**Six-axis training robot arm: product brief**

**Who and why**
- Vocational schools and training centres teach robot programming on full-size industrial arms.
- They want one set: a 15 kg six-axis arm with a gripper, changeable tools and a pointer for teaching the tool point.

**Volume and cost**
- 300 sets a year.
- Works cost below €15,000 a set; one-off tooling below €60,000 in all.

**Performance**
- 15 kg at the tool flange, tool included.
- 1,420 mm reach from the base axis to the wrist centre.
- At least 180°/s on the three main axes and 400°/s on the wrist axes.
- Base turns at least ±150°.
- Repeatability ±0.05 mm.
- The whole set weighs at most 185 kg.

**Use by learners**
- Nothing drops when power or air fails.
- If control fails, the three main axes must not overrun.
- The pointer survives touches of 50 N along its axis.
- Tools are changed by hand, without spanners.

**Must fit**
- Pedestal: 380 mm square top, four M16 on a 280 mm square, two 12 mm dowels 300 mm apart. The side with the plugs may overhang at the rear.
- Tool side: ISO 9409-1-50-4-M6.
- Cabinet: 220 V three-phase, 5.5 kW of motors, 24 V for controls. Its leads end in size 16B (power) and 10B (signal) hoods.
- Air: 6 bar in a 6 mm tube.

**Environment**
- Indoor teaching workshop with dust and splashes: IP54 for the arm.

**Maker**
- A medium-sized machinery builder with its own machining, sheet-metal, welding, moulding and assembly shops. Suppliers cover forging, all common casting methods, extrusion, heat treatment, gears, coatings, rubber, electronics and automation parts.

The designer's answer:

## What 15 kg at full stretch asks

I split the reach into 180 mm from base axis to shoulder, 580 mm of lower arm, then 160 mm up and 640 mm forward to the wrist centre: 180 + 580 + √(160² + 640²) = 1,420 mm. The flange lies 116 mm further on.

At the shoulder the payload alone gives 15 × 9.81 × 1.356 = 200 N m. With the links I estimate 613 N m, still to be tested. This load decides most of what follows: every kilogram beyond the shoulder costs torque.

## Where the motors and the load path go

| Choice | Taken | Rejected, and why |
|---|---|---|
| Shoulder weight | 2 kW motor alone | Spring balancer: more pieces, and stored energy beside learners |
| Base motor | 96 mm off the axis, geared to a hollow reducer | On the axis: the 130 mm motor blocks the middle, and the harness must wrap 340° outside |
| Lower arm | One-sided | Fork: it must straddle the shoulder drive, 264 mm from reducer seat to cover end, and needs a second bearing |
| Wrist-bend motor | Across the forearm, 200 mm back, with a belt | Inside the fork: the motor is 114 mm long, the gap 98 mm |
| Arm material | Aluminium from the shoulder outward | Iron: 2.7 times the weight at equal walls, with only 185 − 168 = 17 kg to spare on the set |

The one-sided arm is twisted whenever the base starts or stops, so it is a closed box. For a section of about 140 × 80 mm with 7 mm walls, torsion stiffness is 4 × (133 × 73)² × 7 / 412 = 6.4 million mm⁴. With its inner side open it would be 279 × 7³ / 3 = 32,000 mm⁴. In that side I therefore leave only two core holes, 72 × 50 and 56 × 50 mm, under one lid.

## Torque, axis by axis

Cycloidal reducers with their own main bearings drive J1 to J3; strain-wave units drive the wrist. Efficiencies are taken as 0.8 and 0.7.

| Axis | Need at rest, N m | Motor × ratio × efficiency, N m | Rated / peak, N m | Speed, motor rpm |
|---|---|---|---|---|
| J1 | none; acceleration only | 4.8 × 100.5 × 0.8 = 386 | 380 / 1,140 | 260°/s, 4,360 |
| J2 | 613 (estimate) | 6.4 × 153 × 0.8 = 783 | 780 / 1,500 | 202°/s, 5,150 |
| J3 | 114 from payload, plus links | 3.2 × 121 × 0.8 = 310 | 305 / 900 | 210°/s, 4,240 |
| J4 | 17 from payload, wrist bent | 1.27 × 75 × 0.7 = 67 | 66 / 200 | 450°/s, 5,630 |
| J5 | 17 from payload | 71, but the reducer allows 44 | 44 / 96 | 450°/s, 6,000 |
| J6 | depends on load offset | 0.64 × 50 × 0.7 = 22 | 21 / 44 | 600°/s, 5,000 |

At 121:1 J2 would give 6.4 × 121 × 0.8 = 619.5 N m, which 15 kg centred 44 mm beyond the flange uses up, and the changer alone is 52 mm long. At 153:1 the load may well sit 140 mm beyond the flange: 613 + 15 × 9.81 × 0.14 = 634 N m. J5 then holds 15 × 9.81 × (0.116 + 0.14) = 38 N m from the payload, of its 44.

J6's 21 N m holds 15 kg with its centre 140 mm off the axis. The J4 bearing carries the forearm alone: about 125 N m at rest and an estimated 300 N m in a hard start, against 580 N m allowed.

Eight M10 screws join each of the J2 and J3 outputs to the arm. At 38 kN each and a friction of 0.15 they pass 8 × 38 × 0.15 × 50 = 2,280 N m at J2 and 1,730 N m at J3, above both peaks. Steel rings 4 mm thick spread their heads' load to about 110 MPa on the aluminium. Sand-cast A356 yields at about 85 MPa as cast and 165 MPa after T6 treatment, so the lower arm must be treated to T6, which the model doesn't specify yet.

At J1's peak the gear teeth carry 1,140 / (33.5 × 0.8) / 0.072 = 590 N on a 20 mm face. That is low enough for tempered steel, so the gears need no hardening or tooth grinding.

## Stopping a learner's mistake

All six motors have spring-applied brakes. J1 has two 20 mm posts at radius 160 mm; one wears a 28 mm polyurethane sleeve, and they meet at 171.4°. Buffers stop J2 and J3 1° past their ranges. J4 to J6 have controller limits only.

With the valve box fitted, its conduit gland would meet the arm when the elbow folds up past 148°; the bare arm reaches 175°. So a second J3 buffer, the same as the first and screwed on beside it, comes and goes with the box. It meets the arm's horn at 141°, and if its ring is squeezed right through, its steel sleeve meets the horn at 145°. The controller stops at 140° while the box is on.

At 260°/s the payload alone brings 15 × 6.97² / 2 = 364 J to J1's sleeve, which is 4 mm thick. That is 91 kN on average, and at a lever of 25 mm it puts 2,900 MPa into a post, far more than its steel bears; J2's posts, behind 5 mm, fail too. Both axes need stops with a longer stroke, worked out for the whole arm's energy, which may cost some range.

## Fifteen lines through turning joints

Twelve motor cables, one signal cable, one air line and an earth wire rise through a 39 mm bore on the base axis. The main harness crosses the shoulder in a loop of 28 mm conduit that ends on the J2 axis, so it twists but keeps its length. It leaves the arm on the J3 axis through a cast duct. Four cables pass J4 in a 23 mm bore. The two J6 cables lie in loose turns round J5, which wind up like a clock spring.

A separate conduit feeds the valve box on the elbow. From there a 28 mm conduit takes two air hoses and the signals to the tool.

## A tool that can be swapped and aimed

The bought changer is locked by a spring, and the bought gripper is closed by one, so neither needs air to stay shut. The pointer is a 45 mm block with a barrel and a steel tip. A pin on each gripper pad enters a dimple in the block, and the block's back lies on the fingers' heels.

## Made for 300 sets a year

Die-casting dies for links this large would use up the tooling money. Sand casting needs nine sets of patterns, and one pattern serves both large motor covers.

| Pieces | Material | Process | What it asks of the shape |
|---|---|---|---|
| Base, turret | cast iron | sand cast, milled, pilots ground | walls of about 8 mm, draft |
| Lower arm, elbow, duct, forearm, wrist body, motor covers | aluminium A356 | sand cast, lower arm treated to T6, milled | one core each; seats reached straight on |
| Seal rings, shoulder cap, duct ring, elbow rear cover, J4 carrier, hub, pulley and cable tube, J6 ring, pointer barrel | aluminium 6061 | turned, drilled as needed; pulley grooves and J3 ring notches milled | round profiles |
| Wrist covers and cap, zero marks, tool bracket, housing and its front, fingers, pads, pointer block | aluminium 6061 | milled | cutter radii in pockets |
| J1 gears | 42CrMo4 | turned, ground, hobbed last | free run-out for the hob |
| J1 cable tube, J5 stub, tool flange, pointer tip | steel C45 | turned | round profiles |
| Stop posts, buffer sleeves | 42CrMo4 | turned | ground shank on the posts |
| Load rings | steel S355 | laser-cut | flat |
| Connector panel, motor plates, holder plate, zero pointers | steel S235 | laser-cut | flat |
| Lids, valve box, its foot and socket plate | steel DC01 | laser-cut; box, foot and box lid folded | bend radius equal to the sheet: 2 mm, 1 mm on the box lid |
| Gaskets | NBR | cut from 1 mm sheet | squeezed to 0.8 mm |
| Battery board for the encoders | FR4 | etched, parts placed | flat |

Iron stays in the two lowest castings, where its weight loads no lifting axis. Lip seals and O-rings close J1 to J3; gaskets close the motor and wrist covers, the connector panel and the lids of arm and duct.

Motors, reducers, bearings, belts, seals, connectors, valves, changer and gripper are bought. J4 and J5 share one motor type, and their belts share one small pulley type.

## Building it and getting back in

1. Join turret, J1 reducer and base, then fit the cable tube, connector panel and J1 motor.
2. Add the J2 drive and lower arm, then the elbow with its J3 drive.
3. Slide in the J4 motor, belt and reducer as one module on its carrier.
4. Add duct, forearm, wrist and tool flange.
5. Fit the valve box, conduits and tool.

For service, each motor is reached under its own cover or cap, or with its module. J1 to J3 have a grease inlet and outlet each. Every axis has marks that meet at zero.

## Verdict against the brief

| Target | Verdict |
|---|---|
| 15 kg | To be tested: with the load centred 140 mm beyond the flange, J2 needs an estimated 634 of 780 N m, and J5 38 of 44 for the payload alone |
| 1,420 mm reach | Met to the nearest millimetre: 1,419.7 mm |
| 180 and 400°/s | Met by the gearing: at least 202 and 450°/s; with full payload to be tested |
| Base ±150° | To be checked: ±170° now, but J1's longer stops, not yet sized, may take at most 20° a side |
| ±0.05 mm | To be tested |
| 185 kg | To be weighed: 168 kg on the mass budget, of which 8 kg for dress and tool is an estimate |
| 220 V, 5.5 kW; 24 V | Met: 1.5 + 2 + 1 + 0.4 + 0.4 + 0.2 kW; 24 V brakes and valves |
| Pedestal, flange, hoods, air | Met: 340 mm foot and the given interfaces |
| Nothing drops | To be tested: brakes, changer lock and gripper all act by springs, but their holding forces must still be worked out before release |
| No overrun, J1 to J3 | Not met yet: stops fitted, but J1's and J2's fail at full speed; J3's impact, also with the valve box and its conduit on, to be tested |
| 50 N on the tip | To be tested at the gripper's jaws; the tip itself bears only 50 / (π × 0.6²) = 44 MPa |
| Tool change by hand | To be tested |
| IP54 | To be tested; valve box and tool are open to room air, so the box's conduit needs a sealing insert where it enters the turret, which isn't in the model yet |
| €15,000 and €60,000 | Not costed; sand castings, unhardened gears, shared parts and no balancer serve them |

I accept these weak spots:
- J5 runs its motor at its 6,000 rpm limit.
- With the valve box fitted, the elbow folds up to 140° only, 35° less than on the bare arm.
- The pointer's pins have 0.1 mm of play, so it is recalibrated after each re-gripping.

The model that follows doesn't have the longer J1 and J2 stops, the lower arm's T6 treatment or the conduit's sealing insert yet. They, the holding forces still to be worked out and the impact tests on J1 to J3 hold up its release.

design.py (build123d, millimetres) builds the pieces and their assembly, and ends with product, the parts list, where each made piece names the folder of its shop programs. Its other words: bodies: what moves as one, the first standing still; joins: how the copies of a body hold; joints: a tree, each at 0 in the pose drawn; stops: copies that meet at the end of a range; couples: gears, screws, belts and cables; cables: drawn only; order: each copy with the way it comes from, and how far; show: about six seconds of the product at work; stands: false if it is held, hung or bolted down; mounted: what a wall, door or bench holds; yearly: how many are made in a year; spec: the ratings, loads, sizes and flows of such a product; drives: what moves each axis; tools: tool points with their payload; unit: two parts of one bought reducer or screw. Part 1 of 5:

FILE: design.py
"""Six-axis industrial arm, 15 kg at 1420 mm, dressed for training with a valve box, tool changer, gripper and pointer."""

import math
from bisect import bisect
from functools import cache
from itertools import accumulate
from typing import NamedTuple

from build123d import *


# ---------------------------------------------------------------- kinds of feature

PITCH = {3: 0.5, 4: 0.7, 5: 0.8, 6: 1, 8: 1.25, 10: 1.5}
CLEARANCE = {3: 3.4, 4: 4.5, 5: 5.5, 6: 6.6, 8: 9, 10: 11}
COUNTERBORE = {3: 6.5, 4: 8, 5: 10, 6: 11, 8: 15, 10: 18}
CAP_HEAD = {3: 5.5, 4: 7, 5: 8.5, 6: 10, 8: 13, 10: 16}
BUTTON_HEAD = {3: 5.7, 4: 7.6, 5: 9.5}
HEX_KEY = {3: 2.5, 4: 3, 5: 4, 6: 5, 8: 6, 10: 8}
CAP, BUTTON, GRUB = "ISO4762", "ISO7380", "ISO4026"
LEAD = 0.5  # lead-in chamfer of seats, spigots and turned edges
FIT = 0.03  # play of a spigot in its H7 seat, taken off the spigot
MILLED_PLAY = 0.12  # more for a seat that is too wide to bore and centres no gear
KEY_PLAY = 0.2  # a keyway is this much less than half its width deep
PRESS, TUBE_PRESS = 0.03, 0.06  # interference of a shank in a reamed hole, and of a thin tube in a turned one
CLINCH = {3: (4.2, 6.3, 1.5), 4: (5.4, 7.9, 2)}  # self-clinching nuts: hole, diameter and height of the body
GASKET, GASKET_GAP = 1, 0.8  # nitrile sheet, and what the screws squeeze it to
CORD, CORD_GROOVE = 2, (2.6, 1.6)  # O-ring cord; width and depth of its recess
PLUG_D, PLUG_PITCH, PLUG_L, PLUG_MOUTH, PLUG_TAPPED = 10, 1, 8, 16, 13  # grease plugs, DIN 906 M10 x 1, in countersunk mouths
PIN_D, PIN_L = 4, 10  # the dowels of the duct and the tool
DIAMOND_LAND, DIAMOND_W = 0.16, 0.64  # a diamond pin's head, as shares of its diameter: each land, and across the relieved flanks
DIAMOND_PRESS = 0.02  # its shank is ground p6, this much over its reamed hole
TICK = 0.5  # depth of an engraved tick


def across(x, way=1, y=0, z=0):
    """The plane square to X that looks along way."""
    return Plane((x, y, z), (0, 1, 0), (way, 0, 0))


def along(y, way=1, x=0, z=0):
    """The plane square to Y that looks along way."""
    return Plane((x, y, z), (1, 0, 0), (0, way, 0))


def level(z, way=1, x=0, y=0):
    """The plane square to Z that looks along way."""
    return Plane((x, y, z), (1, 0, 0), (0, 0, way))


def within(outer, inner):
    """The plane inner, given in outer's coordinates."""
    return Plane(outer.location * inner.location)


def polar(radius, angle):
    return radius * math.cos(math.radians(angle)), radius * math.sin(math.radians(angle))


def radial(radius, angle, z=0):
    """The plane that looks outward from Z, at that radius and angle."""
    return Plane((*polar(radius, angle), z), (*polar(1, angle - 90), 0), (*polar(1, angle), 0))


def circle(d, count, start=0):
    return [polar(d / 2, start + k * 360 / count) for k in range(count)]


def corners(width, height):
    return [(i * width / 2, j * height / 2) for i in (-1, 1) for j in (-1, 1)]


class Screws(NamedTuple):
    """A pattern of screws. The thread starts in plane, which looks at the heads; they bear at grip above it."""
    plane: Plane
    points: list
    d: int
    length: int
    grip: float
    kind: str = CAP

    def on(self, plane):
        return self._replace(plane=within(plane, self.plane))

    @property
    def tapped(self):
        return self.length - self.grip + 2 * PITCH[self.d]

    @property
    def drilled(self):
        return self.tapped + 2 * PITCH[self.d]


class Seat(NamedTuple):
    """Round holes or recesses, sunk into plane, with a lead-in at the mouth."""
    plane: Plane
    d: float
    depth: float
    lead: float = LEAD
    points: tuple = ((0, 0),)

    def on(self, plane):
        return self._replace(plane=within(plane, self.plane))


class Way(NamedTuple):
    """A grease way, drilled from plane to depth and tapped for a plug."""
    plane: Plane
    depth: float


class Tick(NamedTuple):
    """An engraved line along the plane's X."""
    plane: Plane
    start: float
    stop: float


class Buffer(NamedTuple):
    """A polyurethane ring on a steel sleeve that is screwed into a bored seat. The link's face is Z = 0."""
    d: float
    length: float
    core: float
    depth: float

    @property
    def seat(self):
        return Seat(Plane.XY, self.core, self.depth)

    @property
    def screw(self):
        return Screws(level(-self.depth), [(0, 0)], 8, self.depth + 30, self.depth + 16)


class Motor(NamedTuple):
    """An AC servo motor with brake and encoder. The shaft looks along +Z from the flange's face, the plugs along +X."""
    frame: float
    corner_d: float
    flange_t: float
    length: float
    pilot_d: float
    pilot_h: float
    shaft_d: float
    shaft_l: float
    key: float
    plug: float
    screws: Screws
    end_thread: int


class Reducer(NamedTuple):
    """A reducer with its own output bearing. Its flange stands on Z = 0 and its output looks along +Z."""
    flange_d: float
    flange_t: float
    body_d: float
    depth: float
    nose: float
    out_d: float
    out_z: float
    hole: float
    case: Screws
    out: Screws


class Cover(NamedTuple):
    """A cast motor cover: radii at the rim and at the end, and the flutes that its screws lie in."""
    rim_r: float
    end_r: float
    length: float
    edge_r: float
    mouth_r: float
    screws: Screws


class Connector(NamedTuple):
    """A rectangular heavy-duty connector on Z = 0, its length along X."""
    length: float
    width: float
    flange: tuple
    base_h: float
    hood_h: float
    tail: tuple
    screws: Screws


# ---------------------------------------------------------------- axes

SHOULDER_Y, SHOULDER_Z = -180, 430
ARM_L, ELBOW_RISE, FOREARM_L, WRIST_L = 580, 160, 640, 116
POSE = {"J1": 0, "J2": 15, "J3": -4, "J4": 91, "J5": 100, "J6": -35}
TRAVEL = {"J1": (-170, 170), "J2": (-85, 150), "J3": (-140, 85), "J4": (-190, 190), "J5": (-130, 130), "J6": (-360, 360)}  # J3 with the valve box on; the bare arm's goes to -175

BASE = Location()
TURRET = BASE * Rot(0, 0, POSE["J1"])
ARM = TURRET * Pos(0, SHOULDER_Y, SHOULDER_Z) * Rot(POSE["J2"], 0, 0)
ELBOW = ARM * Pos(0, 0, ARM_L) * Rot(POSE["J3"], 0, 0)
FOREARM = ELBOW * Pos(0, -FOREARM_L, ELBOW_RISE) * Rot(0, POSE["J4"], 0)
WRIST = FOREARM * Rot(POSE["J5"], 0, 0)
FLANGE = WRIST * Pos(0, -WRIST_L, 0) * Rot(0, POSE["J6"], 0)

# ---------------------------------------------------------------- bought drives

MOTOR_1500 = Motor(130, 165, 12, 185, 110, 6, 22, 55, 6, 14, Screws(level(0, -1), circle(145, 4, 45), 8, 25, 12), 6)
MOTOR_2000 = MOTOR_1500._replace(length=205)
MOTOR_1000 = Motor(78, 104, 8, 160, 70, 3, 19, 35, 6, 12, Screws(level(0, -1), circle(90, 4, 45), 5, 20, 8), 6)
MOTOR_400 = Motor(60, 78, 6, 114, 50, 3, 14, 30, 5, 6, Screws(level(0, -1), circle(70, 4, 45), 4, 10, 6), 5)
MOTOR_200 = MOTOR_400._replace(length=97, screws=MOTOR_400.screws._replace(length=12))
STATOR_END, PLUG_AT, BRAKE_END = 0.52, 0.64, 0.8  # as shares of a motor's length

RING_L = 28  # seal ring of J1 to J3, under the heads of the case screws
CYCLOID_1 = Reducer(228, 22, 180, 15, 38, 150, 55, 47, Screws(level(0), circle(206, 8, 22.5), 8, 55, 41), Screws(level(55), circle(118, 8), 10, 35, 18))
LOAD_RING_T, LOAD_RING_W = 4, 26  # steel rings spread the output screws' preload on the aluminium arm
CYCLOID_2 = Reducer(208, 22, 160, 15, 38, 130, 55, 37, Screws(level(0), circle(186, 12, 15), 8, 55, 41), Screws(level(55), circle(100, 8), 10, 40, 20 + LOAD_RING_T))
CYCLOID_3 = Reducer(166, 22, 130, 15, 38, 100, 55, 37, Screws(level(0), circle(152, 8, 22.5), 6, 55, 43), Screws(level(55), circle(76, 8), 10, 35, 14 + LOAD_RING_T))
WAVE_4 = Reducer(142, 11, 115, 32.5, 22, 97, 25, 44, Screws(level(0), circle(132, 12, 15), 5, 20, 11), Screws(level(25), circle(72, 12), 5, 16, 8.5))  # size 32
WAVE_5 = Reducer(85, 7, 68, 4, 23, 56, 27, 15, Screws(level(7, -1), circle(76, 8, 22.5), 4, 16, 7), Screws(level(27), circle(44, 8, 22.5), 4, 12, 4))
WAVE_6 = Reducer(72, 6, 58, 16, 12, 52, 14, 22, Screws(level(0), circle(65, 8), 3, 12, 6), Screws(level(14), circle(44, 8, 22.5), 4, 12, 5.5))
RUNNING_GAP = 0.45  # between the parts of a bought unit that turn in each other
MOTOR_BACK = 38  # from a cycloidal reducer's seat back to its motor's flange
INPUT_D, INPUT_GRIP = 36, 25  # input gear of J2 and J3; what its shaft-end screw clamps
SLEEVE_D, SLEEVE_END, SLEEVE_BEARING = 72, 23, (84, 10)  # hollow input of J1
WAVE_4_INPUT_D, WAVE_4_INPUT_END, WAVE_4_BORE = 54, 39.5, 36
OUTPUT_RING = 56  # O-ring in the face of a cycloidal output, inside its screws
OUTPUT_PILOT = 4  # how far a cycloidal output sinks into its link
DOWEL_D, DOWEL_L, DOWEL_ANGLE = 8, 20, 22.5
GEAR_BEARING, WRIST_BEARING = (45, 75, 10), (50, 65, 7)  # 16009 and 6810: bore, outside, width
RATIO = {"J1": 33.5, "J2": 153, "J3": 121, "J4": 50, "J5": 80, "J6": 50}

# HTD 5M belts, 9 wide
BELT_PITCH, BELT_W, BELT_BACK, BELT_LAND = 5, 9, 1.2, 0.57
BELT_TOOTH = [(0.5, 1.9), (1, 1.55), (1.3, 0.9), (1.45, 0)]  # half a tooth: along the belt, below the land
GROOVE_W, GROOVE_DEPTH = 3.2, 2.2
PULLEY_TEETH, PULLEY_W, PULLEY_FLANGE_D, PULLEY_FLANGE_T = 24, 12.5, 42, 1.2
J4_PULLEY_TEETH, J4_BELT_TEETH, J4_CENTRES = 36, 53, 56.7
J5_BELT_TEETH, J5_CENTRES = 104, 200
PULLEY_SCREW = Screws(across(-MOTOR_400.shaft_d / 2 - 8, -1, z=PULLEY_W / 2), [(0, 0)], 4, 8, 0, GRUB)

# ---------------------------------------------------------------- base

FOOT_W, FOOT_T, FOOT_R, FOOT_EDGE_R, ANCHOR_SPACING = 340, 20, 30, 2, 280
BASE_H, BASE_R, BASE_WALL, BASE_DECK = 160, 126, 8, 138
BAY_W, BAY_Y, BAY_H, BAY_ROOF, BAY_WINDOW = 220, 185, 150, 14, (184, 92, 12)
J1_SEAT = level(BASE_H - OUTPUT_PILOT + CYCLOID_1.out_z, -1)
ANCHORS = Seat(level(FOOT_T), 18, FOOT_T, 0, corners(ANCHOR_SPACING, ANCHOR_SPACING))  # for M16
ANCHOR_SPOTS = ANCHORS._replace(d=34, depth=1.5)
FOOT_DOWELS = Seat(level(FOOT_T), 12, FOOT_T, 0, [(-150, 0), (150, 0)])
TUBE_D, TUBE_BORE, TUBE_FLANGE_D, TUBE_FLANGE_T, TUBE_L = 45, 39, 76, 6, 140
TUBE_NOSE_D, TUBE_NOSE_L = 41.5, 5  # the lead-in for its lip seal, DIN 3760
BASE_HOLE = Seat(level(BASE_H - OUTPUT_PILOT), TUBE_D, BASE_H - OUTPUT_PILOT - BASE_DECK, 0)
TUBE_RECESS = Seat(level(BASE_DECK, -1), TUBE_D + 2 * CORD_GROOVE[0], CORD_GROOVE[1], 0)
BASE_SPOT = Seat(level(BASE_DECK - 2, -1), 144, 2, 0)
TUBE_SCREWS = Screws(level(BASE_DECK, -1), circle(62, 4, 45), 5, 16, TUBE_FLANGE_T)
BASE_EARTH = Plane((*polar(52, 67.5), BASE_DECK), (*polar(1, 67.5), 0), (0, 0, -1))
GALLERY = Seat(level(BASE_H - OUTPUT_PILOT), 52, 10, 0)  # gathers the old grease round the tube
J1_DRAIN = Way(radial(117.5, 202.5, 149), 95)
BASE_TICK, J1_RING_TICK = Tick(level(BASE_H), 100, 120), Tick(level(CYCLOID_1.flange_t + RING_L), 104, 116)
POST_D, POST_L, POST_SHANK, POST_COLLAR, POST_BOSS = 20, 40, 24, (26, 3), 46
POST_SEAT = Seat(Plane.XY, POST_D, POST_SHANK + 2, 0)
J1_POST_R, J2_POST_R, J1_BUFFER = 160, 131, (28, 34)  # the buffer on the base's post is met at 171.4 degrees
BASE_POST = level(BASE_H, 1, y=J1_POST_R)
BAY = along(BAY_Y, 1, z=88)
PANEL_W, PANEL_H, PANEL_T, PANEL_R = 212, 120, 5, 8
PANEL = BAY.offset(GASKET_GAP)
PANEL_SCREWS = Screws(BAY, [(x, y) for x in (-88, 0, 88) for y in (-54, 54)], 5, 12, PANEL_T + GASKET_GAP)
SMALL_PLUG = Connector(42, 42, (60, 42), 32, 38, (12, 12), Screws(Plane.XY, corners(53, 32), 3, 8, 3))
SIGNAL_SOCKET = Connector(73, 40, (93, 43), 28, 0, (64, 34), Screws(Plane.XY, corners(83, 32), 4, 8, 4))  # size 10B: holes 83 x 32, cut-out 65 x 35
LARGE_PLUG = Connector(94, 42, (113, 44), 28, 62, (85, 34), Screws(Plane.XY, corners(103, 32), 4, 8, 4))  # size 16B: holes 103 x 32, cut-out 86 x 35
PANEL_PLUGS, PANEL_SOCKETS = (LARGE_PLUG, SIGNAL_SOCKET), [Plane((x, 0, PANEL_T), (0, 1, 0), (0, 0, 1)) for x in (-58, -10)]
PANEL_AIR = level(PANEL_T, 1, 21, -22)
WASHER_T, LUG_T, LUG_L = 1.2, 0.8, 17.8
EARTH_SCREW = Screws(Plane.XY, [(0, 0)], 5, 8, 2 * WASHER_T + LUG_T)  # each bears on a bare face
PANEL_EARTH = Plane((18, 30, 0), (0, -1, 0), (0, 0, -1))
BOARD_W, BOARD_H, BOARD_T, BOARD_POST, CELL_Y = 60, 72, 1.6, (4.2, 12), 19.3
BOARD = level(PANEL_T - BOARD_POST[1], -1, 58, 0)
BOARD_SCREWS = Screws(level(0), corners(52, 64), 3, 8, BOARD_T)

# ---------------------------------------------------------------- turret

SEAT_X = -79  # where the J2 and J3 reducers bear
J2_SEAT = across(SEAT_X, -1, SHOULDER_Y, SHOULDER_Z)
BARREL_R, BARREL_END, TURRET_WALL = 108.5, 40, 8
MODULE, PINION_TEETH, GEAR_TEETH, BACKLASH = 2, 24, 72, 0.04
GEAR_CENTRES = MODULE * (PINION_TEETH + GEAR_TEETH) / 2
CHAMBER_TOP, DECK_Z, WELL_TOP = 262, 290, 355
J1_MOTOR = Plane((0, GEAR_CENTRES, DECK_Z), (0, -1, 0), (0, 0, -1))
J2_MOTOR = Plane((SEAT_X + MOTOR_BACK, SHOULDER_Y, SHOULDER_Z), (0, 0, -1), (-1, 0, 0))
GEAR = level(J1_SEAT.origin.Z + SLEEVE_END)
GEAR_FACE, PINION_FACE, PINION_HUB = (4, 24), 24, (40, 18)
PINION = Plane((0, GEAR_CENTRES, DECK_Z - MOTOR_1500.shaft_l + 1), (0, -1, 0), (0, 0, 1))
GEAR_SCREWS = Screws(Plane.XY, circle(60, 6), 5, 16, 8)
GEAR_SHOULDER = GEAR_FACE[1] - GEAR_BEARING[2]  # the gear's second bearing lies inside its teeth and runs on the cable tube
PINION_SCREW = Screws(across(-MOTOR_1500.shaft_d / 2 - 8, -1, z=34), [(0, 0)], 6, 8, 0, GRUB)
TUBE_SEAL = Seat(level(CHAMBER_TOP, -1), 62, 8)
TUBE_WAY = Seat(level(CHAMBER_TOP, -1), 50, 16, 0)
NECK = [(198, -156, 40, -56, 56), (240, -176, 50, -80, 72), (285, -216, 50, -82, 62), (325, -246, 36, -75, 42), (350, -256, 0, -72, 35), (385, -256, -52, -70, 33), (430, -240, -90, -66, 30)]  # z, y from and to, x from and to
COVER_FLANGE, COVER_WALL, COVER_STOCK, FLUTE_R = 8, 5, 3, 7
LARGE_COVER = Cover(107, 95, 144, 14, 93, Screws(level(-GASKET_GAP), circle(200, 8, 30), 5, 20, COVER_FLANGE + GASKET_GAP))
SMALL_COVER = Cover(87, 79, 88, 26, 73, Screws(level(-GASKET_GAP), circle(160, 4, 45), 5, 20, COVER_FLANGE + GASKET_GAP))
J1_COVER = level(WELL_TOP + GASKET_GAP, 1, y=GEAR_CENTRES)
J2_COVER = Plane((BARREL_END + GASKET_GAP, SHOULDER_Y, SHOULDER_Z), (0, -1, 0), (1, 0, 0))
TURRET_POST = level(J1_SEAT.origin.Z, -1, y=-J1_POST_R)
J2_POSTS = [across(SEAT_X, -1, SHOULDER_Y - polar(J2_POST_R, a)[1], SHOULDER_Z + polar(J2_POST_R, a)[0]) for a in (-71, 189)]  # met 1 degree past each limit
HARNESS_PORT, HARNESS_THREAD = across(-92, -1, -62, 312), 32
CONDUIT_PORT = across(-114, -1, 62, 318)
GLAND_THREAD, GLAND_PITCH, GLAND_SHANK, GLAND_SOCKET, GLAND_L = 25, 1.5, 10, 8, 32
J1_INLET, J2_INLET = Way(radial(CYCLOID_1.flange_d / 2, 0, 234), 42), Way(within(J2_SEAT, radial(107.5, -60, -27)), 58)
MARK_L, MARK_W, MARK_T, MARK_R = 24, 12, 4, 2
MARK_SCREWS = Screws(Plane.XY, [(-7, 0), (7, 0)], 3, 8, MARK_T)
BLADE_T, BLADE_W, BLADE_L = 3, 8, 60  # the zero pointers of J2 and J3 end 1 short of the arm
BLADE_SCREWS = MARK_SCREWS._replace(grip=BLADE_T)
J2_MARK = Plane((SEAT_X + 10, SHOULDER_Y, SHOULDER_Z + BARREL_R), (0, 1, 0), (0, 0, 1))

# ---------------------------------------------------------------- lower arm

ARM_X = SEAT_X - CYCLOID_2.out_z + OUTPUT_PILOT  # its inner face
ARM_T, HUB_R = (86, 74), (106, 84)  # at J2 and at J3
ARM_FRONT = [(-76, 160), (-53, 280), (-41, 400), (-42, 478)]  # y, z
ARM_BACK = [(96, 160), (90, 280), (85, 400), (83, 490)]
ARM_EDGE_R, HUB_EDGE_R, ARM_WALL, ARM_FLOOR = 28, 9, 7, 11
ARM_HUBS = [across(SEAT_X, -1), across(SEAT_X, -1, z=ARM_L)]
CAP_SEAT = Seat(across(-218, -1), 176, 10, 0)
CAP_PILOT = Seat(across(-208, -1), 144, 16)
CAP_SCREWS = Screws(CAP_PILOT.plane, circle(160, 8, 22.5), 4, 12, 5, BUTTON)
DUCT_RING_SEAT = Seat(across(-208, -1, z=ARM_L), 144, 12, 0)
DUCT_RING_PILOT = Seat(across(-196, -1, z=ARM_L), 116, 14)
DUCT_RING_SCREWS = Screws(DUCT_RING_PILOT.plane, circle(130, 8, 22.5), 4, 12, 5)
ARM_FACE = across(ARM_X)
ARM_LID, LID_T, LID_R = [(-60, 142), (84, 142), (78, 440), (-27, 440)], 2, 16
ARM_WINDOW, ARM_WINDOW_R = [(-42, 158), (68, 158), (62, 424), (-13, 424)], 14  # in the lid's gasket
ARM_PORTS, ARM_PORT_L, ARM_PORT_R = [(72, (26, 183)), (56, (24, 399))], 50, 22  # width and centre of a core hole opposite each clamp; between them the arm is a closed box
ARM_LID_SCREWS = Screws(ARM_FACE, [(-48, 152), (74, 152), (-40, 250), (74, 250), (-30, 345), (72, 345), (-18, 430), (68, 430)], 4, 8, LID_T + GASKET_GAP, BUTTON)
HORN_FOOT, HORN_X, ARM_STOCK = across(ARM_X, 1, z=ARM_L), -94, 5
HORN_R, HORN_W, HORN_ENDS = 107, 24, (244, 305)  # its ends meet the first J3 buffer 1 degree past each limit of the bare arm
CLAMP_L, CLAMP_W, CLAMP_H, CLAMP_AXIS, CLAMP_BOSS, THIN_CONDUIT = 58, 20, 36, 19, 30, 24
CLAMPS = [across(-219, -1, 26, 168), across(-219, -1, 45, 416)]
CLAMP_SCREWS = Screws(Plane.XY, [(-21, 0), (21, 0)], 5, 40, 30)
CLAMP_FLOOR = 9  # the lower clamp's boss is cored out to this, so that the wall feeds it
J2_BUFFER, J2_BUFFER_SIZE = across(ARM_X, 1, -58, 117), Buffer(32, 28, 22, 25)
GREASE_POCKETS = [Seat(within(hub, level(CYCLOID_2.out_z, -1)), 48, 9, 0) for hub in ARM_HUBS]  # inside the outputs' O-rings
ARM_DRAINS = [Way(within(hub, radial(r, angle, 62)), r - 19) for hub, r, angle in zip(ARM_HUBS, HUB_R, (67.5, -112.5))]
ARM_EARTH = across(SEAT_X - CYCLOID_2.out_z - CYCLOID_2.out.grip + LOAD_RING_T, -1, -31)
ARM_TICKS = [Tick(Plane((ARM_X, 0, z), (0, 0, way), (1, 0, 0)), r - 6, r + 2) for z, way, r in ((0, 1, BARREL_R), (ARM_L, -1, 88))]

# ---------------------------------------------------------------- elbow and duct

J3_SEAT = across(SEAT_X, -1)
J3_BARREL_R, J3_BARREL_END, ELBOW_WALL = 88, 66, 7
BARREL_BLEND, BOSS_BLEND, PAD_BLEND, CROWN_R = 8, 5, 4, 400  # cast blends; a barrel is crowned where its two drafts meet
ROLL_R, ELBOW_FRONT, ELBOW_BACK, REAR_FOOT = 82, -165, 62, 60
ELBOW_ROWS = [(-175, 78, 2), (-160, 76, 2), (-140, 56, 2), (-110, 14, 2), (-70, -30, 2.1), (-20, -52, 3), (20, -30, 3.6), (44, 30, 3.6), (58, 64, 3.6), (72, 70, 3.6)]  # y, bottom, fullness of the top
J3_MOTOR = Plane((SEAT_X + MOTOR_BACK, 0, 0), (0, -1, 0), (-1, 0, 0))
J3_COVER = across(J3_BARREL_END + GASKET_GAP)
J3_MARK = Plane((SEAT_X + 10, 0, -J3_BARREL_R), (0, -1, 0), (0, 0, -1))
J3_INLET = Way(within(J3_SEAT, radial(86, 0, -27)), 56)
J3_BUFFER, J3_BUFFER_SIZE = across(-86, -1, -86, 73), Buffer(48, 24, 28, 15)
J3_BOX_BUFFER = across(-86, -1, -28, 109)  # comes and goes with the valve box; it meets the horn at -141 degrees, and its steel sleeve does at -145
CARRIER_PILOT = Seat(along(ELBOW_FRONT, -1, z=ELBOW_RISE), 140, 14)
CARRIER_T, CARRIER_SPIGOT = 15, 4
CARRIER_SCREWS = Screws(CARRIER_PILOT.plane, circle(152, 8, 22.5), 5, 16, 9)
J4_SEAT = CARRIER_PILOT.plane.offset(CARRIER_T)
STANDOFF_L, PLATE_T = 45, 4
J4_STANDOFFS = Screws(along(ELBOW_FRONT + CARRIER_SPIGOT, 1, z=ELBOW_RISE), [(-55, 32), (55, 32), (-37, 52), (37, 52)], 5, 8, 0)
J4_PLATE = J4_STANDOFFS.plane.offset(STANDOFF_L)
J4_PLATE_SCREWS = Screws(J4_PLATE, J4_STANDOFFS.points, 5, 12, PLATE_T)
J4_MOTOR = Plane((0, J4_PLATE.origin.Y + PLATE_T, ELBOW_RISE - J4_CENTRES), (-1, 0, 0), (0, -1, 0))
J4_PULLEY = J4_SEAT.offset(-WAVE_4_INPUT_END)
J4_PULLEY_FACE = (4, 16)
J4_PULLEY_SCREWS = Screws(level(0, -1), circle(45, 6, 5), 4, 20, J4_PULLEY_FACE[1])
J4_BELT = Plane((0, J4_PULLEY.origin.Y + sum(J4_PULLEY_FACE) / 2, ELBOW_RISE), (0, 0, -1), (0, -1, 0))
REAR_PILOT = Seat(along(ELBOW_BACK, 1, z=ELBOW_RISE), 132, 14)
REAR_SCREWS = Screws(REAR_PILOT.plane, circle(146, 4, 45), 5, 16, 8)
DUCT_ANGLE, DUCT_REACH, DUCT_LID_X, DUCT_PAD_X, DUCT_FLANGE, DUCT_FLANGE_T = 37, 192, -282, -90, 80, 10
DUCT = Rot(DUCT_ANGLE, 0, 0)
DUCT_PAD = across(DUCT_PAD_X, -1, -polar(DUCT_REACH, DUCT_ANGLE)[1], polar(DUCT_REACH, DUCT_ANGLE)[0])
DUCT_PORT = Seat(DUCT_PAD, 48, 26)
DUCT_FLANGE_PLANE = Plane(DUCT.inverse() * DUCT_PAD.location)
DUCT_SCREWS = Screws(Plane.XY, corners(64, 64), 5, 20, DUCT_FLANGE_T)
DUCT_PINS = Seat(Plane.XY, PIN_D, PIN_L / 2 + 1, 0, [(-33, 0), (33, 0)])  # they hold the spigot on the J3 axis
DUCT_ACCESS = Seat(DUCT_FLANGE_PLANE.offset(130), 10, 50, 0, DUCT_SCREWS.points[-1:])  # for the driver, over the screw that lies under the leg
SLEEVE_T, SLEEVE_L = 0.28, 15  # the seal's stainless track
DUCT_BOW, DUCT_NECK_R, DUCT_COLLAR, DUCT_SPIGOT_D, DUCT_SPIGOT_X = 15, 49, (70, 2.5), 80, (-208, -190)
# x, then the height and radius of the outline's lower end, and the radius of its upper end
DUCT_ROWS = [(-290, 0, 45, 29), (-282, 0, 48, 32), (-272, 0, 51, 34), (-240, 0, 51, 34), (-226, 0, 47, 34), (-219, 12, 39, 34), (-214, 90, 31, 33), (-210, 150, 29, 33), (-199, 174, 30, 33), (-175, 184, 31, 32), (-140, 187, 31, 31), (-96, 188, 30, 30)]
DUCT_ROOM = [(-310, 0, 36, 21), (-272, 0, 36, 21), (-262, 0, 45, 28), (-240, 0, 45, 28), (-230, 0, 41, 28), (-225, 12, 33, 28), (-221, 90, 25, 27), (-217, 152, 23, 27), (-203, 176, 24, 27), (-175, 184, 25, 26), (-140, 187, 25, 25), (-60, 188, 23, 23)]
DUCT_LID_R = (46, 30)
DUCT_LID_SCREWS = Screws(across(DUCT_LID_X, -1), [(35, 22), (-41, -2), (45.5, -52), (-25, -72), (41.5, -122), (-21, -148), (23, -203), (-24, -200)], 4, 8, LID_T + GASKET_GAP, BUTTON)

# ---------------------------------------------------------------- valve box and conduits

SADDLE_Z, SADDLES, SADDLE_SIZE = 256, (30, -120), (104, 26)
SHEET, BEND_R, BOX_LID_T = 2, 2, 1
BOX_W, BOX_BACK, BOX_FRONT, BOX_H, BOX_NOSE, BOX_SLOPE = 170, 112, -285, 70, 26, 30
SLOPE_L = (BOX_H - BOX_NOSE) / math.sin(math.radians(BOX_SLOPE))
BOX_BROW = BOX_FRONT + polar(SLOPE_L, BOX_SLOPE)[0]
BOX = level(SADDLE_Z + SHEET)
BOX_FOOT_W, BOX_FOOT_Y, BOX_FOOT_H, BOX_LID_H = 162, (-275, 90), 27, 25
BOX_SCREWS = Screws(level(-SHEET), [(x, y) for x in (-38, 38) for y in SADDLES], 6, 16, 2 * SHEET)
BOX_LID_SCREWS = [Screws(Plane((s * BOX_W / 2, 0, BOX_H - 13), (0, 1, 0), (s, 0, 0)), [(70, 0), (-165, 0)], 4, 6, BOX_LID_T, BUTTON) for s in (-1, 1)]
BOX_LID_Y, BOX_LID_Z = (BOX_BROW, BOX_BACK + 1), BOX_H + BOX_LID_T + 1
BOX_GLAND, BOX_GLAND_HOLE = across(-BOX_W / 2, -1, 55, 28), GLAND_THREAD + 0.5
BOX_BLANKS, BLANK_D = Seat(across(-BOX_W / 2, -1, z=32), 20.5, SHEET + 1, 0, [(20, 0), (-20, 0)]), 26  # two spare M20 entries
BOX_SOCKET = Plane((-14, BOX_FRONT + polar(SLOPE_L / 2, BOX_SLOPE)[0], BOX_NOSE + polar(SLOPE_L / 2, BOX_SLOPE)[1]), (1, 0, 0), (0, -math.sin(math.radians(BOX_SLOPE)), math.cos(math.radians(BOX_SLOPE))))
VALVES = [Plane((x, -45, SHEET), (0, 1, 0), (0, 0, 1)) for x in (-34, 34)]
VALVE_SCREWS = Screws(Plane.XY, [(-8, -9), (8, -9)], 3, 25, 21)
TERMINALS = level(SHEET, 1, 20, 80)
TERMINAL_SCREWS = Screws(Plane.XY, [(-36, 0), (36, 0)], 3, 10, 6)
FLOOR_SCREWS = [TERMINAL_SCREWS.on(TERMINALS), *[VALVE_SCREWS.on(v) for v in VALVES]]
TIP_HOLE_D = 9  # room in the box's foot for the nuts under its floor
TIP_HOLES = [tuple(s.plane.from_local_coords(p))[:2] for s in FLOOR_SCREWS for p in s.points]
THICK_CONDUIT, BALL_D, HOOD_GLAND = 28, 52, 44

# ---------------------------------------------------------------- forearm

HUB = along(FOREARM_L + J4_SEAT.origin.Y - WAVE_4.out_z, -1)  # the J4 output's face
HUB_T, HUB_END_R, HUB_SPIGOT_D = 15, 74, 90
ROLL_TUBE_D, ROLL_TUBE_BORE, ROLL_TUBE_L, ROLL_TUBE_HEAD = 27, 23, 108, (33, 4)
FOREARM_END = HUB.origin.Y - HUB_T
FOREARM_PILOT = Seat(along(FOREARM_END), HUB_SPIGOT_D, 14)
FOREARM_SCREWS = Screws(along(FOREARM_END, -1), [polar(65, a) for a in (70, 90, 110, 250, 270, 290)], 6, 25, 12)
FOREARM_DOWEL, FOREARM_DOWEL_L = Seat(along(FOREARM_END), 6, 9, 0, [(60, 0)]), 16
FOREARM_POCKET = (64, 80, 54)  # over the screws: width, length, height of the floor
CHEEK_R, CHEEK_L, CHEEK_X, FORK_X, FORK_Y = 52, 275, 73, 49, 118
FOREARM_ROWS = [(205, 62, 49, 6), (250, 70, 52.5, 5.5), (300, 72, 55, 4.5), (345, 71, 58, 3.4), (385, 70, 66, 2.4), (408, 73, 73, 2), (430, 75, 75, 2)]  # y, half width, half height, fullness
FOREARM_ROOM = [(126, 44, 45, 6), (200, 44, 45, 6), (300, 44, 45, 6), (330, 54, 45, 4), (360, 62, 43, 3), (388, 58, 42, 2.4), (402, 47, 41, 2)]
BAY_R, CHEEK_SEAT_X, CHEEK_FLOOR_X, CHEEK_SEAT_Y = 43, 60, 54, 50
CHEEK_BORES = [Seat(across(s * CHEEK_SEAT_X, s), WAVE_5.body_d, CHEEK_SEAT_X - FORK_X) for s in (1, -1)]
MOTOR_WINDOW, CABLE_WINDOW = (205, 80, 64), (235, 130, 50)  # y, length, height
J5_SEAT = across(CHEEK_SEAT_X + WAVE_5.flange_t, -1)
J5_MOTOR = across(CHEEK_FLOOR_X, 1, J5_CENTRES)
J5_PLATE_SCREWS = Screws(J5_MOTOR, [(x, y) for x in (-46, 56) for y in (-32, 32)], 4, 12, PLATE_T)
J5_BELT = across(78)
STUB = across(-CHEEK_SEAT_X, -1)
STUB_T, STUB_BORE = 6, 40
STUB_SCREWS = Screws(Plane.XY, circle(76, 4, 45), 4, 16, STUB_T)
BEARING_D, BEARING_OD, BEARING_B = WRIST_BEARING
BELT_COVER, CABLE_COVER, COVER_ROOM_R, COVER_SKIN = (15, 10), (8, 5), 40, 3.5  # height and edge radius
WRIST_COVERS = [across(s * (CHEEK_X + GASKET_GAP), s) for s in (1, -1)]
WRIST_COVER_SCREWS = Screws(level(-GASKET_GAP), [(-47.5, 0), (CHEEK_L + 47.5, 0), *[(x, y) for x in (5, 140, CHEEK_L) for y in (-47.5, 47.5)]], 4, 10, 3 + GASKET_GAP)
VENT_SCREW = Screws(Plane.XY, [(55, 0)], 5, 6, 0)
FORK_MARK, FORK_MARK_SEAT = Plane((-FORK_X - 7, 0, CHEEK_R - 1.5), (0, 1, 0), (0, 0, 1)), (MARK_L + 20, 24, 6, (0, -5))
HOLDER_FOOT, HOLDER_SEAT_Y = level(-CHEEK_R, -1, 28, 225), 285
HOLDER_PLATE = [(-20, -14, 6), (22, -14), (30, -42, 6), (100, -34, 6), (100, 20, 6), (82, 58, 8), (62, 64, 6), (36, 14), (-20, 14, 6)]
HOLDER_PLATE_SCREWS = Screws(Plane.XY, [(-10, 0), (10, 0)], 5, 12, PLATE_T)
HOLDER = level(PLATE_T, 1, 86, -8)
HOLDER_SCREWS = Screws(level(0, -1), [(0, -12), (0, 12)], 5, 12, PLATE_T)
HOLDER_D, HOLDER_H = 66, 40
HOLDER_BORE = Plane((0, 0, HOLDER_H), z_dir=(-0.6, 0.2, 0.75))

# ---------------------------------------------------------------- wrist

WRIST_X, NOSE_R, NOSE_Y, NOSE_BLEND = FORK_X - 1, 47.5, -72, 14
J5_OUTPUT_X = J5_SEAT.origin.X - WAVE_5.out_z
WRIST_RECESS = Seat(across(WRIST_X), WAVE_5.body_d + 2, 5, 0)
WRIST_PILOT = Seat(across(WRIST_X - 5), WAVE_5.out_d, WRIST_X - 5 - J5_OUTPUT_X)
BEARING = across(-WRIST_X)
BEARING_SEAT = Seat(across(-WRIST_X, -1), BEARING_OD + 0.02, BEARING_B + 0.5)  # H7: the outer ring floats, since the reducer locates the wrist
BEARING_WAY = Seat(across(-WRIST_X, -1), 61, 19, 0)
NOSE_PILOT = Seat(along(NOSE_Y, -1), 79, 22)
CAP_Y, CAP_X, WRIST_ROOM_Z = 18, 31, 36
MOTOR_ROOM_D, MOTOR_ROOM_Y, MOTOR_ROOM_R = 77, -20, 8.5  # milled from the nose and from the back, 1 clear of the J6 motor
WRIST_CAP_SCREWS = Screws(along(CAP_Y), corners(46, 84), 4, 12, 4)
J5_MARK = Plane((-39, 0, CHEEK_R - 1.5), (0, 1, 0), (0, 0, 1))
J6_RING_R, J6_RING_L, J6_RING_SPIGOT = 48.5, 34, 10
J6_RING_SCREWS = Screws(Plane.XY, circle(87, 6), 4, 35, 28)
J6_SEAT = along(-92, -1)
J6_MOTOR = Plane((0, NOSE_Y + J6_RING_SPIGOT, 0), (-1, 0, 0), (0, -1, 0))
# ISO 9409-1-50-4-M6
FLANGE_D, FLANGE_T, FLANGE_FACE = 63, 10, along(0, -1)
FLANGE_PILOT = Seat(Plane.XY, 31.5, 6)
FLANGE_DOWEL = Seat(Plane.XY, 6, 6, 0, [(25, 0)])
FLANGE_SCREWS = Screws(Plane.XY, circle(50, 4, 45), 6, 25, 16)
OUTPUT_PIN, OUTPUT_PIN_L = Seat(Plane.XY, 3, 6, 0, [(0, 22)]), 10  # clocks the flange on the J6 output

# ---------------------------------------------------------------- tool: +X is the way the pointer points

CHANGER_D, CHANGER_RIM_D, CHANGER_RIM, CHANGER_SPLIT, CHANGER_L = 84, 96, 10, 34, 52
BRACKET_T, BRACKET_W, BRACKET_TOP, SHELF_X, SHELF_Y, GUSSET_T = 12, 80, -50, (26, 44), -116, 8
BRACKET_SCREWS = Screws(along(-CHANGER_L, -1), [(-30, -20), (-30, 20), (2, -24), (2, 24)], 5, 16, 7)
# A dowel and a diamond pin, or two sleeves, locate each joint between the changer and the fingers
BRACKET_PINS, HOUSING_PINS, GRIPPER_PINS = [DUCT_PINS._replace(points=p) for p in ([(-34, 0), (30, 0)], [(-28, 0), (28, 0)], [(-29, -13), (29, 13)])]
GUSSET_X, GUSSET_WINDOW = (-12, 20), [(0, -69, 2.4), (21, -103, 2.4), (21, -69, 2.4)]
TOOL_SOCKET = Plane((SHELF_X[0], -94, 0), (0, 0, 1), (-1, 0, 0))
TOOL_WAY = Seat(TOOL_SOCKET, 18, 32, 0)
HOUSING_X, HOUSING_Y, HOUSING_W = (SHELF_X[1], 112), (-143, -70), 72
HOUSING_MOUTH = along(HOUSING_Y[0], -1, sum(HOUSING_X) / 2)
HOUSING_ROOM = (46, 60, 64, 8.5)  # along x, across, depth, corner radius
HOUSING_SCREWS = Screws(TOOL_SOCKET.offset(SHELF_X[0] - SHELF_X[1]), corners(28, 26), 4, 20, 13)
HOUSING_SLOT = (84, -131, 40, 7)  # x, y, length, width
JUNCTION_SCREWS = Screws(level(HOUSING_ROOM[1] / 2), [(69, -104), (87, -110)], 4, 12, (HOUSING_W - HOUSING_ROOM[1]) / 2)
LEAD_PORT = Seat(along(HOUSING_Y[1], 1, 78, 20), 16, 10, 0)  # hose and sensor leads to the junction block
FRONT_T, FRONT_TOP, FRONT_LIP, FRONT_R = 10, 31, (3, 14), 3
FRONT_SCREWS = Screws(across(HOUSING_X[1], 1, HOUSING_Y[0] + 7), [(0, -28), (0, 28)], 3, 8, FRONT_LIP[0])
GRIPPER = Plane((HOUSING_X[1], -107, 0), (0, 0, 1), (1, 0, 0))  # its X is the jaws' way
GRIPPER_L, GRIPPER_W, GRIPPER_H, JAW_TOP, JAW_STROKE = 68, 36, 28, 31, 6
GRIPPER_WAY = Seat(across(HOUSING_X[1], 1, -95), 7, 14, 0)
GRIPPER_SCREWS = Screws(Plane.XY, corners(40, 26), 4, 30, 23)
BLOCK, BLOCK_Z, BLOCK_R = 45, 83.5, 3
HEEL = BLOCK_Z - BLOCK / 2 - 0.05  # the block's back lies on the fingers' heels, so that it can't swivel on the pads' pins
FINGER_W, FINGER_X, PAD_Z, PAD_X = 18, (9, 40), (HEEL, 90), 33
FINGER_SCREWS = Screws(level(JAW_TOP), [(13, 0), (22, 0)], 3, 20, 15)
FINGER_SLEEVES, FINGER_SLEEVE_L = Seat(level(JAW_TOP), 5, 2.5, 0, FINGER_SCREWS.points), 4
PAD_SCREWS = Screws(across(PAD_X), [(0, 68), (0, 82)], 3, 8, 3.5)
PAD_DOWEL_Y, PAD_DOWEL_Z, PAD_DOWEL_L = 5, 75, 10
PAD_DOWELS = Seat(across(FINGER_X[1]), 3, 11.5, 0, [(way * PAD_DOWEL_Y, PAD_DOWEL_Z) for way in (-1, 1)])
DIMPLE_D, DIMPLE_DEPTH = 6, 4
BARREL_D, BARREL_L, BARREL_CONE, BARREL_SPIGOT, TIP_D, TIP_L = 28, 93, (16, 14), (16, 6), 8, 26
POINTER = GRIPPER.offset(BLOCK_Z + BLOCK / 2)
POINTER_SCREW = Screws(level(-BARREL_SPIGOT[1], -1), [(0, 0)], 8, 35, 21)
AIR_PORT, SENSOR_PORT = [radial(CHANGER_D / 2, a, 18) for a in (98, 2)]
SENSOR_L, SENSOR_PLUG_L = 24, 20

# ---------------------------------------------------------------- features


def figure(points):
    """A sketch through (u, v) or (u, v, corner radius)."""
    with BuildSketch() as sketch:
        Polygon(*[p[:2] for p in points], align=None)
        for u, v, radius in [p for p in points if len(p) > 2]:
            fillet(sketch.vertices().sort_by_distance((u, v, 0))[0], radius)
    return sketch.sketch


def oblong(width, height, radius=0, at=(0, 0)):
    return figure([(at[0] + i * width / 2, at[1] + j * height / 2, *([radius] if radius else [])) for i, j in ((-1, -1), (1, -1), (1, 1), (-1, 1))])


def stadium(length, radius, start=0):
    with BuildSketch() as sketch:
        with Locations((start + length / 2, 0)):
            SlotCenterToCenter(length, 2 * radius)
    return sketch.sketch


def eased(profile):
    """A turned profile, given anticlockwise as (r, z), with a lead-in chamfer at each square outside corner."""
    out = []
    for before, here, after in zip([profile[-1], *profile], profile, [*profile[1:], profile[0]]):
        a, b = Vector(here[:2]) - Vector(before[:2]), Vector(after[:2]) - Vector(here[:2])
        if len(here) == 2 and here[0] and a.normalized().cross(b.normalized()).Z > 0.95 and min(a.length, b.length) > 2 * LEAD:
            out += [tuple(Vector(here) - a.normalized() * LEAD)[:2], tuple(Vector(here) + b.normalized() * LEAD)[:2]]
        else:
            out.append(here)
    return out


def prism(plane, sketch, start, end, mode=Mode.ADD, taper=0):
    extrude(plane.offset(start) * sketch, amount=abs(end - start), dir=plane.z_dir * math.copysign(1, end - start), taper=taper, mode=mode)


def spin(plane, profile, mode=Mode.ADD, points=((0, 0),)):
    """Revolves (r, z) about the plane's normal, at each of the points."""
    solid = Solid.revolve((Plane.XZ * figure(profile)).face(), 360, Axis.Z)
    add([plane.location * Pos(*p) * solid for p in points], mode=mode)


def rod(plane, d, start, end, mode=Mode.ADD, points=((0, 0),), end_d=None):
    spin(plane, [(0, start), (d / 2, start), ((end_d or d) / 2, end), (0, end)], mode, points)


def block(x, y, z, mode=Mode.ADD):
    with Locations((sum(x) / 2, sum(y) / 2, sum(z) / 2)):
        Box(abs(x[1] - x[0]), abs(y[1] - y[0]), abs(z[1] - z[0]), mode=mode)


def sink(*seats):
    for s in seats:
        mouth = [(s.d / 2, -s.lead), (s.d / 2 + s.lead, 0), (s.d / 2 + s.lead, 3)] if s.lead else [(s.d / 2, 3)]
        spin(s.plane, [(0, -s.depth), (s.d / 2, -s.depth), *mouth, (0, 3)], Mode.SUBTRACT, s.points)


def tap(*patterns, through=0):
    """The tapped holes of each pattern: blind, or through a wall of that thickness."""
    for s in patterns:
        core = (s.d - PITCH[s.d]) / 2
        floor = [(0, -through), (s.d / 2, -through)] if through else [(0, -s.drilled), (core, -s.drilled), (core, -s.tapped), (s.d / 2, -s.tapped)]
        spin(s.plane, [*floor, (s.d / 2, 0.5), (0, 0.5)], Mode.SUBTRACT, s.points)


def clear(*patterns, sunk=0):
    """The clearance holes of each pattern, with counterbores that rise by sunk above the heads' seats."""
    for s in patterns:
        r, wide = CLEARANCE[s.d] / 2, COUNTERBORE[s.d] / 2
        top = [(r, s.grip), (wide, s.grip), (wide, s.grip + sunk), (0, s.grip + sunk)] if sunk else [(r, s.grip + 1), (0, s.grip + 1)]
        spin(s.plane, [(0, -1), (r, -1), *top], Mode.SUBTRACT, s.points)


def behind(seat):
    """The same holes in the piece that lies on the seat's plane."""
    at = seat.plane
    return seat._replace(plane=Plane(at.origin, at.x_dir, -at.z_dir), points=[(x, -y) for x, y in seat.points])


def grease_ways(*ways):
    core, thread, mouth = (PLUG_D - PLUG_PITCH) / 2, PLUG_D / 2, PLUG_MOUTH / 2
    for plane, depth in ways:
        spin(plane, [(0, -depth), (core, 0.6 * core - depth), (core, -PLUG_TAPPED), (thread, -PLUG_TAPPED), (thread, thread - mouth), (mouth + 1, 1), (0, 1)], Mode.SUBTRACT)


def engrave(*ticks):
    for plane, start, stop in ticks:
        prism(plane, stadium(stop - start, TICK + 0.02, start), 0, -TICK, Mode.SUBTRACT, taper=45)


def nut_holes(*patterns):
    """The holes for the self-clinching nuts of each pattern."""
    return [Seat(s.plane, CLINCH[s.d][0], SHEET + 0.5, 0, s.points) for s in patterns]


def sealed_pilot(plane, d, depth):
    """A pilot bore with an O-ring's recess round its mouth."""
    return Seat(plane, d + 2 * CORD_GROOVE[0], CORD_GROOVE[1], 0), Seat(plane.offset(-CORD_GROOVE[1]), d, depth - CORD_GROOVE[1], 0.3)


def reducer_seats(unit, plane):
    """H7, like each motor's pilot: at J2 and J3 the two are finished in one holding, and keep the input gear within 0.03 of the reducer's axis."""
    return sealed_pilot(plane, unit.body_d, unit.depth + 2)


def motor_seats(motor, plane, depth):
    """A motor's spot face and pilot."""
    face = within(plane, level(0, -1))
    return Seat(face.offset(4), motor.corner_d + 6, 4, 0), *sealed_pilot(face, motor.pilot_d, depth)


def output_seats(unit, plane, play=0):
    """In the link that a cycloidal output carries: the pilot, the dowel's hole and the spot face under the load ring."""
    face = within(plane, level(unit.out_z - OUTPUT_PILOT, -1))
    dowel = within(plane, level(unit.out_z, -1, *polar(unit.out.points[0][0], DOWEL_ANGLE)))
    return Seat(face, unit.out_d + play, OUTPUT_PILOT), Seat(dowel, DOWEL_D, DOWEL_L / 2 + 1, 0), Seat(plane.offset(unit.out_z + unit.out.grip - LOAD_RING_T + 3), 2 * unit.out.points[0][0] + LOAD_RING_W + 2, 3, 0)


def gear_outline(teeth):
    """Involute teeth of 20 degrees; the first one lies on +X."""
    pitch = MODULE * teeth / 2
    base, root, tip = pitch * math.cos(math.radians(20)), pitch - 1.25 * MODULE, pitch + MODULE
    roll = lambda r: math.degrees(math.tan(a := math.acos(min(base / r, 1))) - a)
    half = lambda r: math.degrees((math.pi * MODULE / 2 - BACKLASH) / (2 * pitch)) + roll(pitch) - roll(r)
    radii = [max(base, root) + (tip - max(base, root)) * k / 2 for k in range(3)]
    with BuildSketch() as sketch:
        with BuildLine():
            for a in [360 * k / teeth for k in range(teeth)]:
                for s in (-1, 1):
                    ThreePointArc(*[polar(r, a + s * half(r)) for r in radii])
                    if base > root:
                        Line(polar(root, a + s * half(root)), polar(base, a + s * half(base)))
                ThreePointArc(polar(tip, a - half(tip)), polar(tip, a), polar(tip, a + half(tip)))
                ThreePointArc(polar(root, a + half(root)), polar(root, a + 180 / teeth), polar(root, a + 360 / teeth - half(root)))
        make_face()
    return sketch.sketch


def pitch_radius(teeth):
    return teeth * BELT_PITCH / (2 * math.pi)


def pulley_grooves(teeth):
    """HTD 5M grooves; the first one lies on +X."""
    with BuildSketch() as sketch:
        with PolarLocations(pitch_radius(teeth) - BELT_LAND - GROOVE_DEPTH + GROOVE_W, teeth):
            SlotCenterToCenter(GROOVE_W, GROOVE_W)
    return sketch.sketch

# ---------------------------------------------------------------- lofted bodies


def even(rows, step=14):
    """Rows at even steps, on curves that pass through the given ones and never overshoot them."""
    steps = [math.hypot(b[0] - a[0], max(abs(v - u) for u, v in zip(a[1:], b[1:]))) for a, b in zip(rows, rows[1:])]
    rates = [[(v - u) / h for u, v in zip(a, b)] for a, b, h in zip(rows, rows[1:], steps)]
    slopes = [rates[0], *([2 * p * q / (p + q) if p * q > 0 else 0 for p, q in zip(a, b)] for a, b in zip(rates, rates[1:])), rates[-1]]
    out, count = [], round(sum(steps) / step)
    for i in range(count):
        s, k = i * sum(steps) / (count - 1), 0
        while k < len(steps) - 1 and s > steps[k]:
            s, k = s - steps[k], k + 1
        t, h = s / steps[k], steps[k]
        out.append([(1 + 2 * t) * (1 - t) ** 2 * a + t * (1 - t) ** 2 * h * p + t * t * (3 - 2 * t) * b + t * t * (t - 1) * h * q for a, b, p, q in zip(rows[k], rows[k + 1], slopes[k], slopes[k + 1])])
    return out


def oval(plane, u0, u1, v0, v1, fullness, draft=0.03):
    """A section from u0 to u1, widest on v = 0, and from v0 to v1. Fullness, below and above: 2 an ellipse, 6 nearly square."""
    middle, half, edges = (u0 + u1) / 2, (u1 - u0) / 2, []
    for high, power in zip((v0, v1), fullness):
        lean, turns = draft * abs(high), [k * math.pi / 400 for k in range(401)]
        rise = [abs(math.sin(t)) ** (2 / power) if 0 < k < 400 else 0 for k, t in enumerate(turns)]
        fine = [Vector(middle + (half - lean * r) * math.copysign(abs(math.cos(t)) ** (2 / power), math.cos(t)), high * r) for t, r in zip(turns, rise)]
        run = [0, *accumulate((b - a).length for a, b in zip(fine, fine[1:]))]
        spots = [(bisect(run, s := run[-1] * k / 12) - 1, s) for k in range(1, 12)]
        points = [fine[0], *(fine[i] + (fine[i + 1] - fine[i]) * ((s - run[i]) / (run[i + 1] - run[i])) for i, s in spots), fine[-1]]
        ways = [Vector(-lean, way * high).normalized() * (run[-1] / 12) for way in (1, -1)]
        edges.append(Edge.make_spline(points, ways, parameters=list(range(13)), scale=False))
    return plane * Wire(edges)


def two_ends(low, low_r, high, high_r, angles, flanks=((), ())):
    """An outline along V with two round ends. Its flanks leave them at the angles (right low, right high, left high, left low) and pass through the given points."""
    ends = [Vector(0, v) + Vector(polar(r, a)) for v, r, a in zip((low, high, high, low), (low_r, high_r, high_r, low_r), angles)]
    ways = [Vector(polar(1, a + 90)) for a in angles]
    return Wire([
        Edge.make_spline([ends[0], *map(Vector, flanks[0]), ends[1]], ways[:2]),
        Edge.make_three_point_arc(ends[1], (0, high + high_r), ends[2]),
        Edge.make_spline([ends[2], *map(Vector, flanks[1][::-1]), ends[3]], ways[2:]),
        Edge.make_three_point_arc(ends[3], (0, low - low_r), ends[0])])


def arm_loft(start, wall):
    """The lower arm from start, off its inner face, to its outer face; wall shrinks it all round."""
    edge, rise = ARM_EDGE_R - wall, ARM_T[0] - ARM_EDGE_R - start
    sections = []
    for s in [k / 11 * (rise + 1.4 * edge) for k in range(12)]:
        turn = max(s - rise, 0) / edge
        height, rounding = start + min(s, rise) + edge * math.sin(turn) / math.sin(1.4), edge * (1 - math.cos(turn))
        drafted = wall + 0.03 * height
        hub, flank = drafted + rounding * HUB_EDGE_R / ARM_EDGE_R, drafted + rounding
        front = [(y + (flank if z < 450 else (hub + flank) / 2), z) for y, z in ARM_FRONT]
        back = [(y - (flank if z < 450 else (hub + flank) / 2), z) for y, z in ARM_BACK]
        slope = (ARM_T[0] - ARM_T[1]) / ARM_L * height / ARM_T[0]
        plane = Plane((ARM_X - height, 0, 0), (0, 1, 0), (1, 0, -slope))
        sections.append(plane * two_ends(0, HUB_R[0] - hub, ARM_L, HUB_R[1] - hub, (8, -2, 208, 166), (back, front)))
    return Solid.make_loft(sections)


def duct_outline(low, low_r, high_r):
    bow = DUCT_BOW * (1 - low / DUCT_REACH)
    taper = math.degrees(math.asin((low_r - high_r) / DUCT_REACH))
    return two_ends(low, low_r, DUCT_REACH, high_r, (taper - bow, taper + bow, 180 - taper + bow, 180 - taper - bow))


def duct_loft(rows):
    return Solid.make_loft([across(x) * duct_outline(*row) for x, *row in even(rows, 9)])


def neck_loft(wall):
    rows = [(z, y0 + 1.2 * wall, y1 - 1.2 * wall, x0 + wall, x1 - wall) for z, y0, y1, x0, x1 in NECK]
    return Solid.make_loft([oval(Plane((0, 0, z), (0, 1, 0), (0, 0, -1)), *row, (3.4, 3.4)) for z, *row in even(rows)])


def elbow_loft(wall):
    half = ROLL_R - wall
    return Solid.make_loft([oval(along(y, -1, z=ELBOW_RISE), -half, half, bottom + 1.5 * wall - ELBOW_RISE, half, (2.2 if y > -150 else 2 + 0.2 * (y + 175) / 25, full), 0) for y, bottom, full in even(ELBOW_ROWS)])


def forearm_loft(rows):
    return Solid.make_loft([oval(along(y, -1), -w, w, -h, h, (n, n), 0.008 * (n - 2)) for y, w, h, n in even(rows)])


# ---------------------------------------------------------------- castings
# Each has a skin, which runs on past its machined faces, and a room, which runs out into its core prints.


@cache
def base_skin():
    with BuildPart() as skin:
        prism(Plane.XY, oblong(FOOT_W, FOOT_W, FOOT_R), -6, FOOT_T, taper=2)
        fillet(skin.edges().group_by(Axis.Z)[-1], FOOT_EDGE_R)
        spin(Plane.XY, [(0, 5), (BASE_R + 14, 5), (BASE_R + 12, FOOT_T - 2), (BASE_R, FOOT_T + 10, 20), (BASE_R - 10, BASE_H + 6), (0, BASE_H + 6)])
        prism(Plane.XY, oblong(BAY_W + 8, BAY_Y + 6, 12, (0, (BAY_Y + 6) / 2)), -6, BAY_H, taper=1.1)
        fillet(skin.edges(Select.NEW).filter_by(lambda e: e.center().Z > FOOT_T - 1), PAD_BLEND)
        rod(BASE_POST, POST_BOSS + 2, BAY_H - BASE_H - 2, 6, end_d=POST_BOSS)
    return skin.part


@cache
def base_room():
    with BuildPart() as room:
        spin(Plane.XY, [(0, -10), (BASE_R - BASE_WALL + 3, -10), (BASE_R - BASE_WALL - 10, BASE_H - 12, 8), (88, BASE_H - 12, 6), (76, BASE_DECK - 2), (0, BASE_DECK - 2)])
        prism(Plane.XY, oblong(BAY_W - 10, 116, 10, (0, BAY_Y - 69)), -10, BAY_H - BAY_ROOF, taper=2)
        rod(J1_DRAIN.plane, 22, -J1_DRAIN.depth, 0, Mode.SUBTRACT)
    return room.part


def make_base():
    with BuildPart() as base:
        add(base_skin())
        block((-FOOT_W, FOOT_W), (-FOOT_W, FOOT_W), (0, BASE_H), Mode.INTERSECT)
        add(base_room(), mode=Mode.SUBTRACT)
        block((-BAY_W, BAY_W), (BAY_Y, FOOT_W), (FOOT_T + 6, BASE_H), Mode.SUBTRACT)
        prism(BAY, oblong(*BAY_WINDOW), 1, -20, Mode.SUBTRACT)
        sink(ANCHORS, ANCHOR_SPOTS, FOOT_DOWELS, BASE_SPOT, BASE_HOLE, GALLERY, TUBE_RECESS, POST_SEAT.on(BASE_POST), *output_seats(CYCLOID_1, J1_SEAT)[:2])
        clear(CYCLOID_1.out.on(J1_SEAT))
        tap(TUBE_SCREWS, PANEL_SCREWS, EARTH_SCREW.on(BASE_EARTH))
        grease_ways(J1_DRAIN)
        engrave(BASE_TICK)
    return base.part
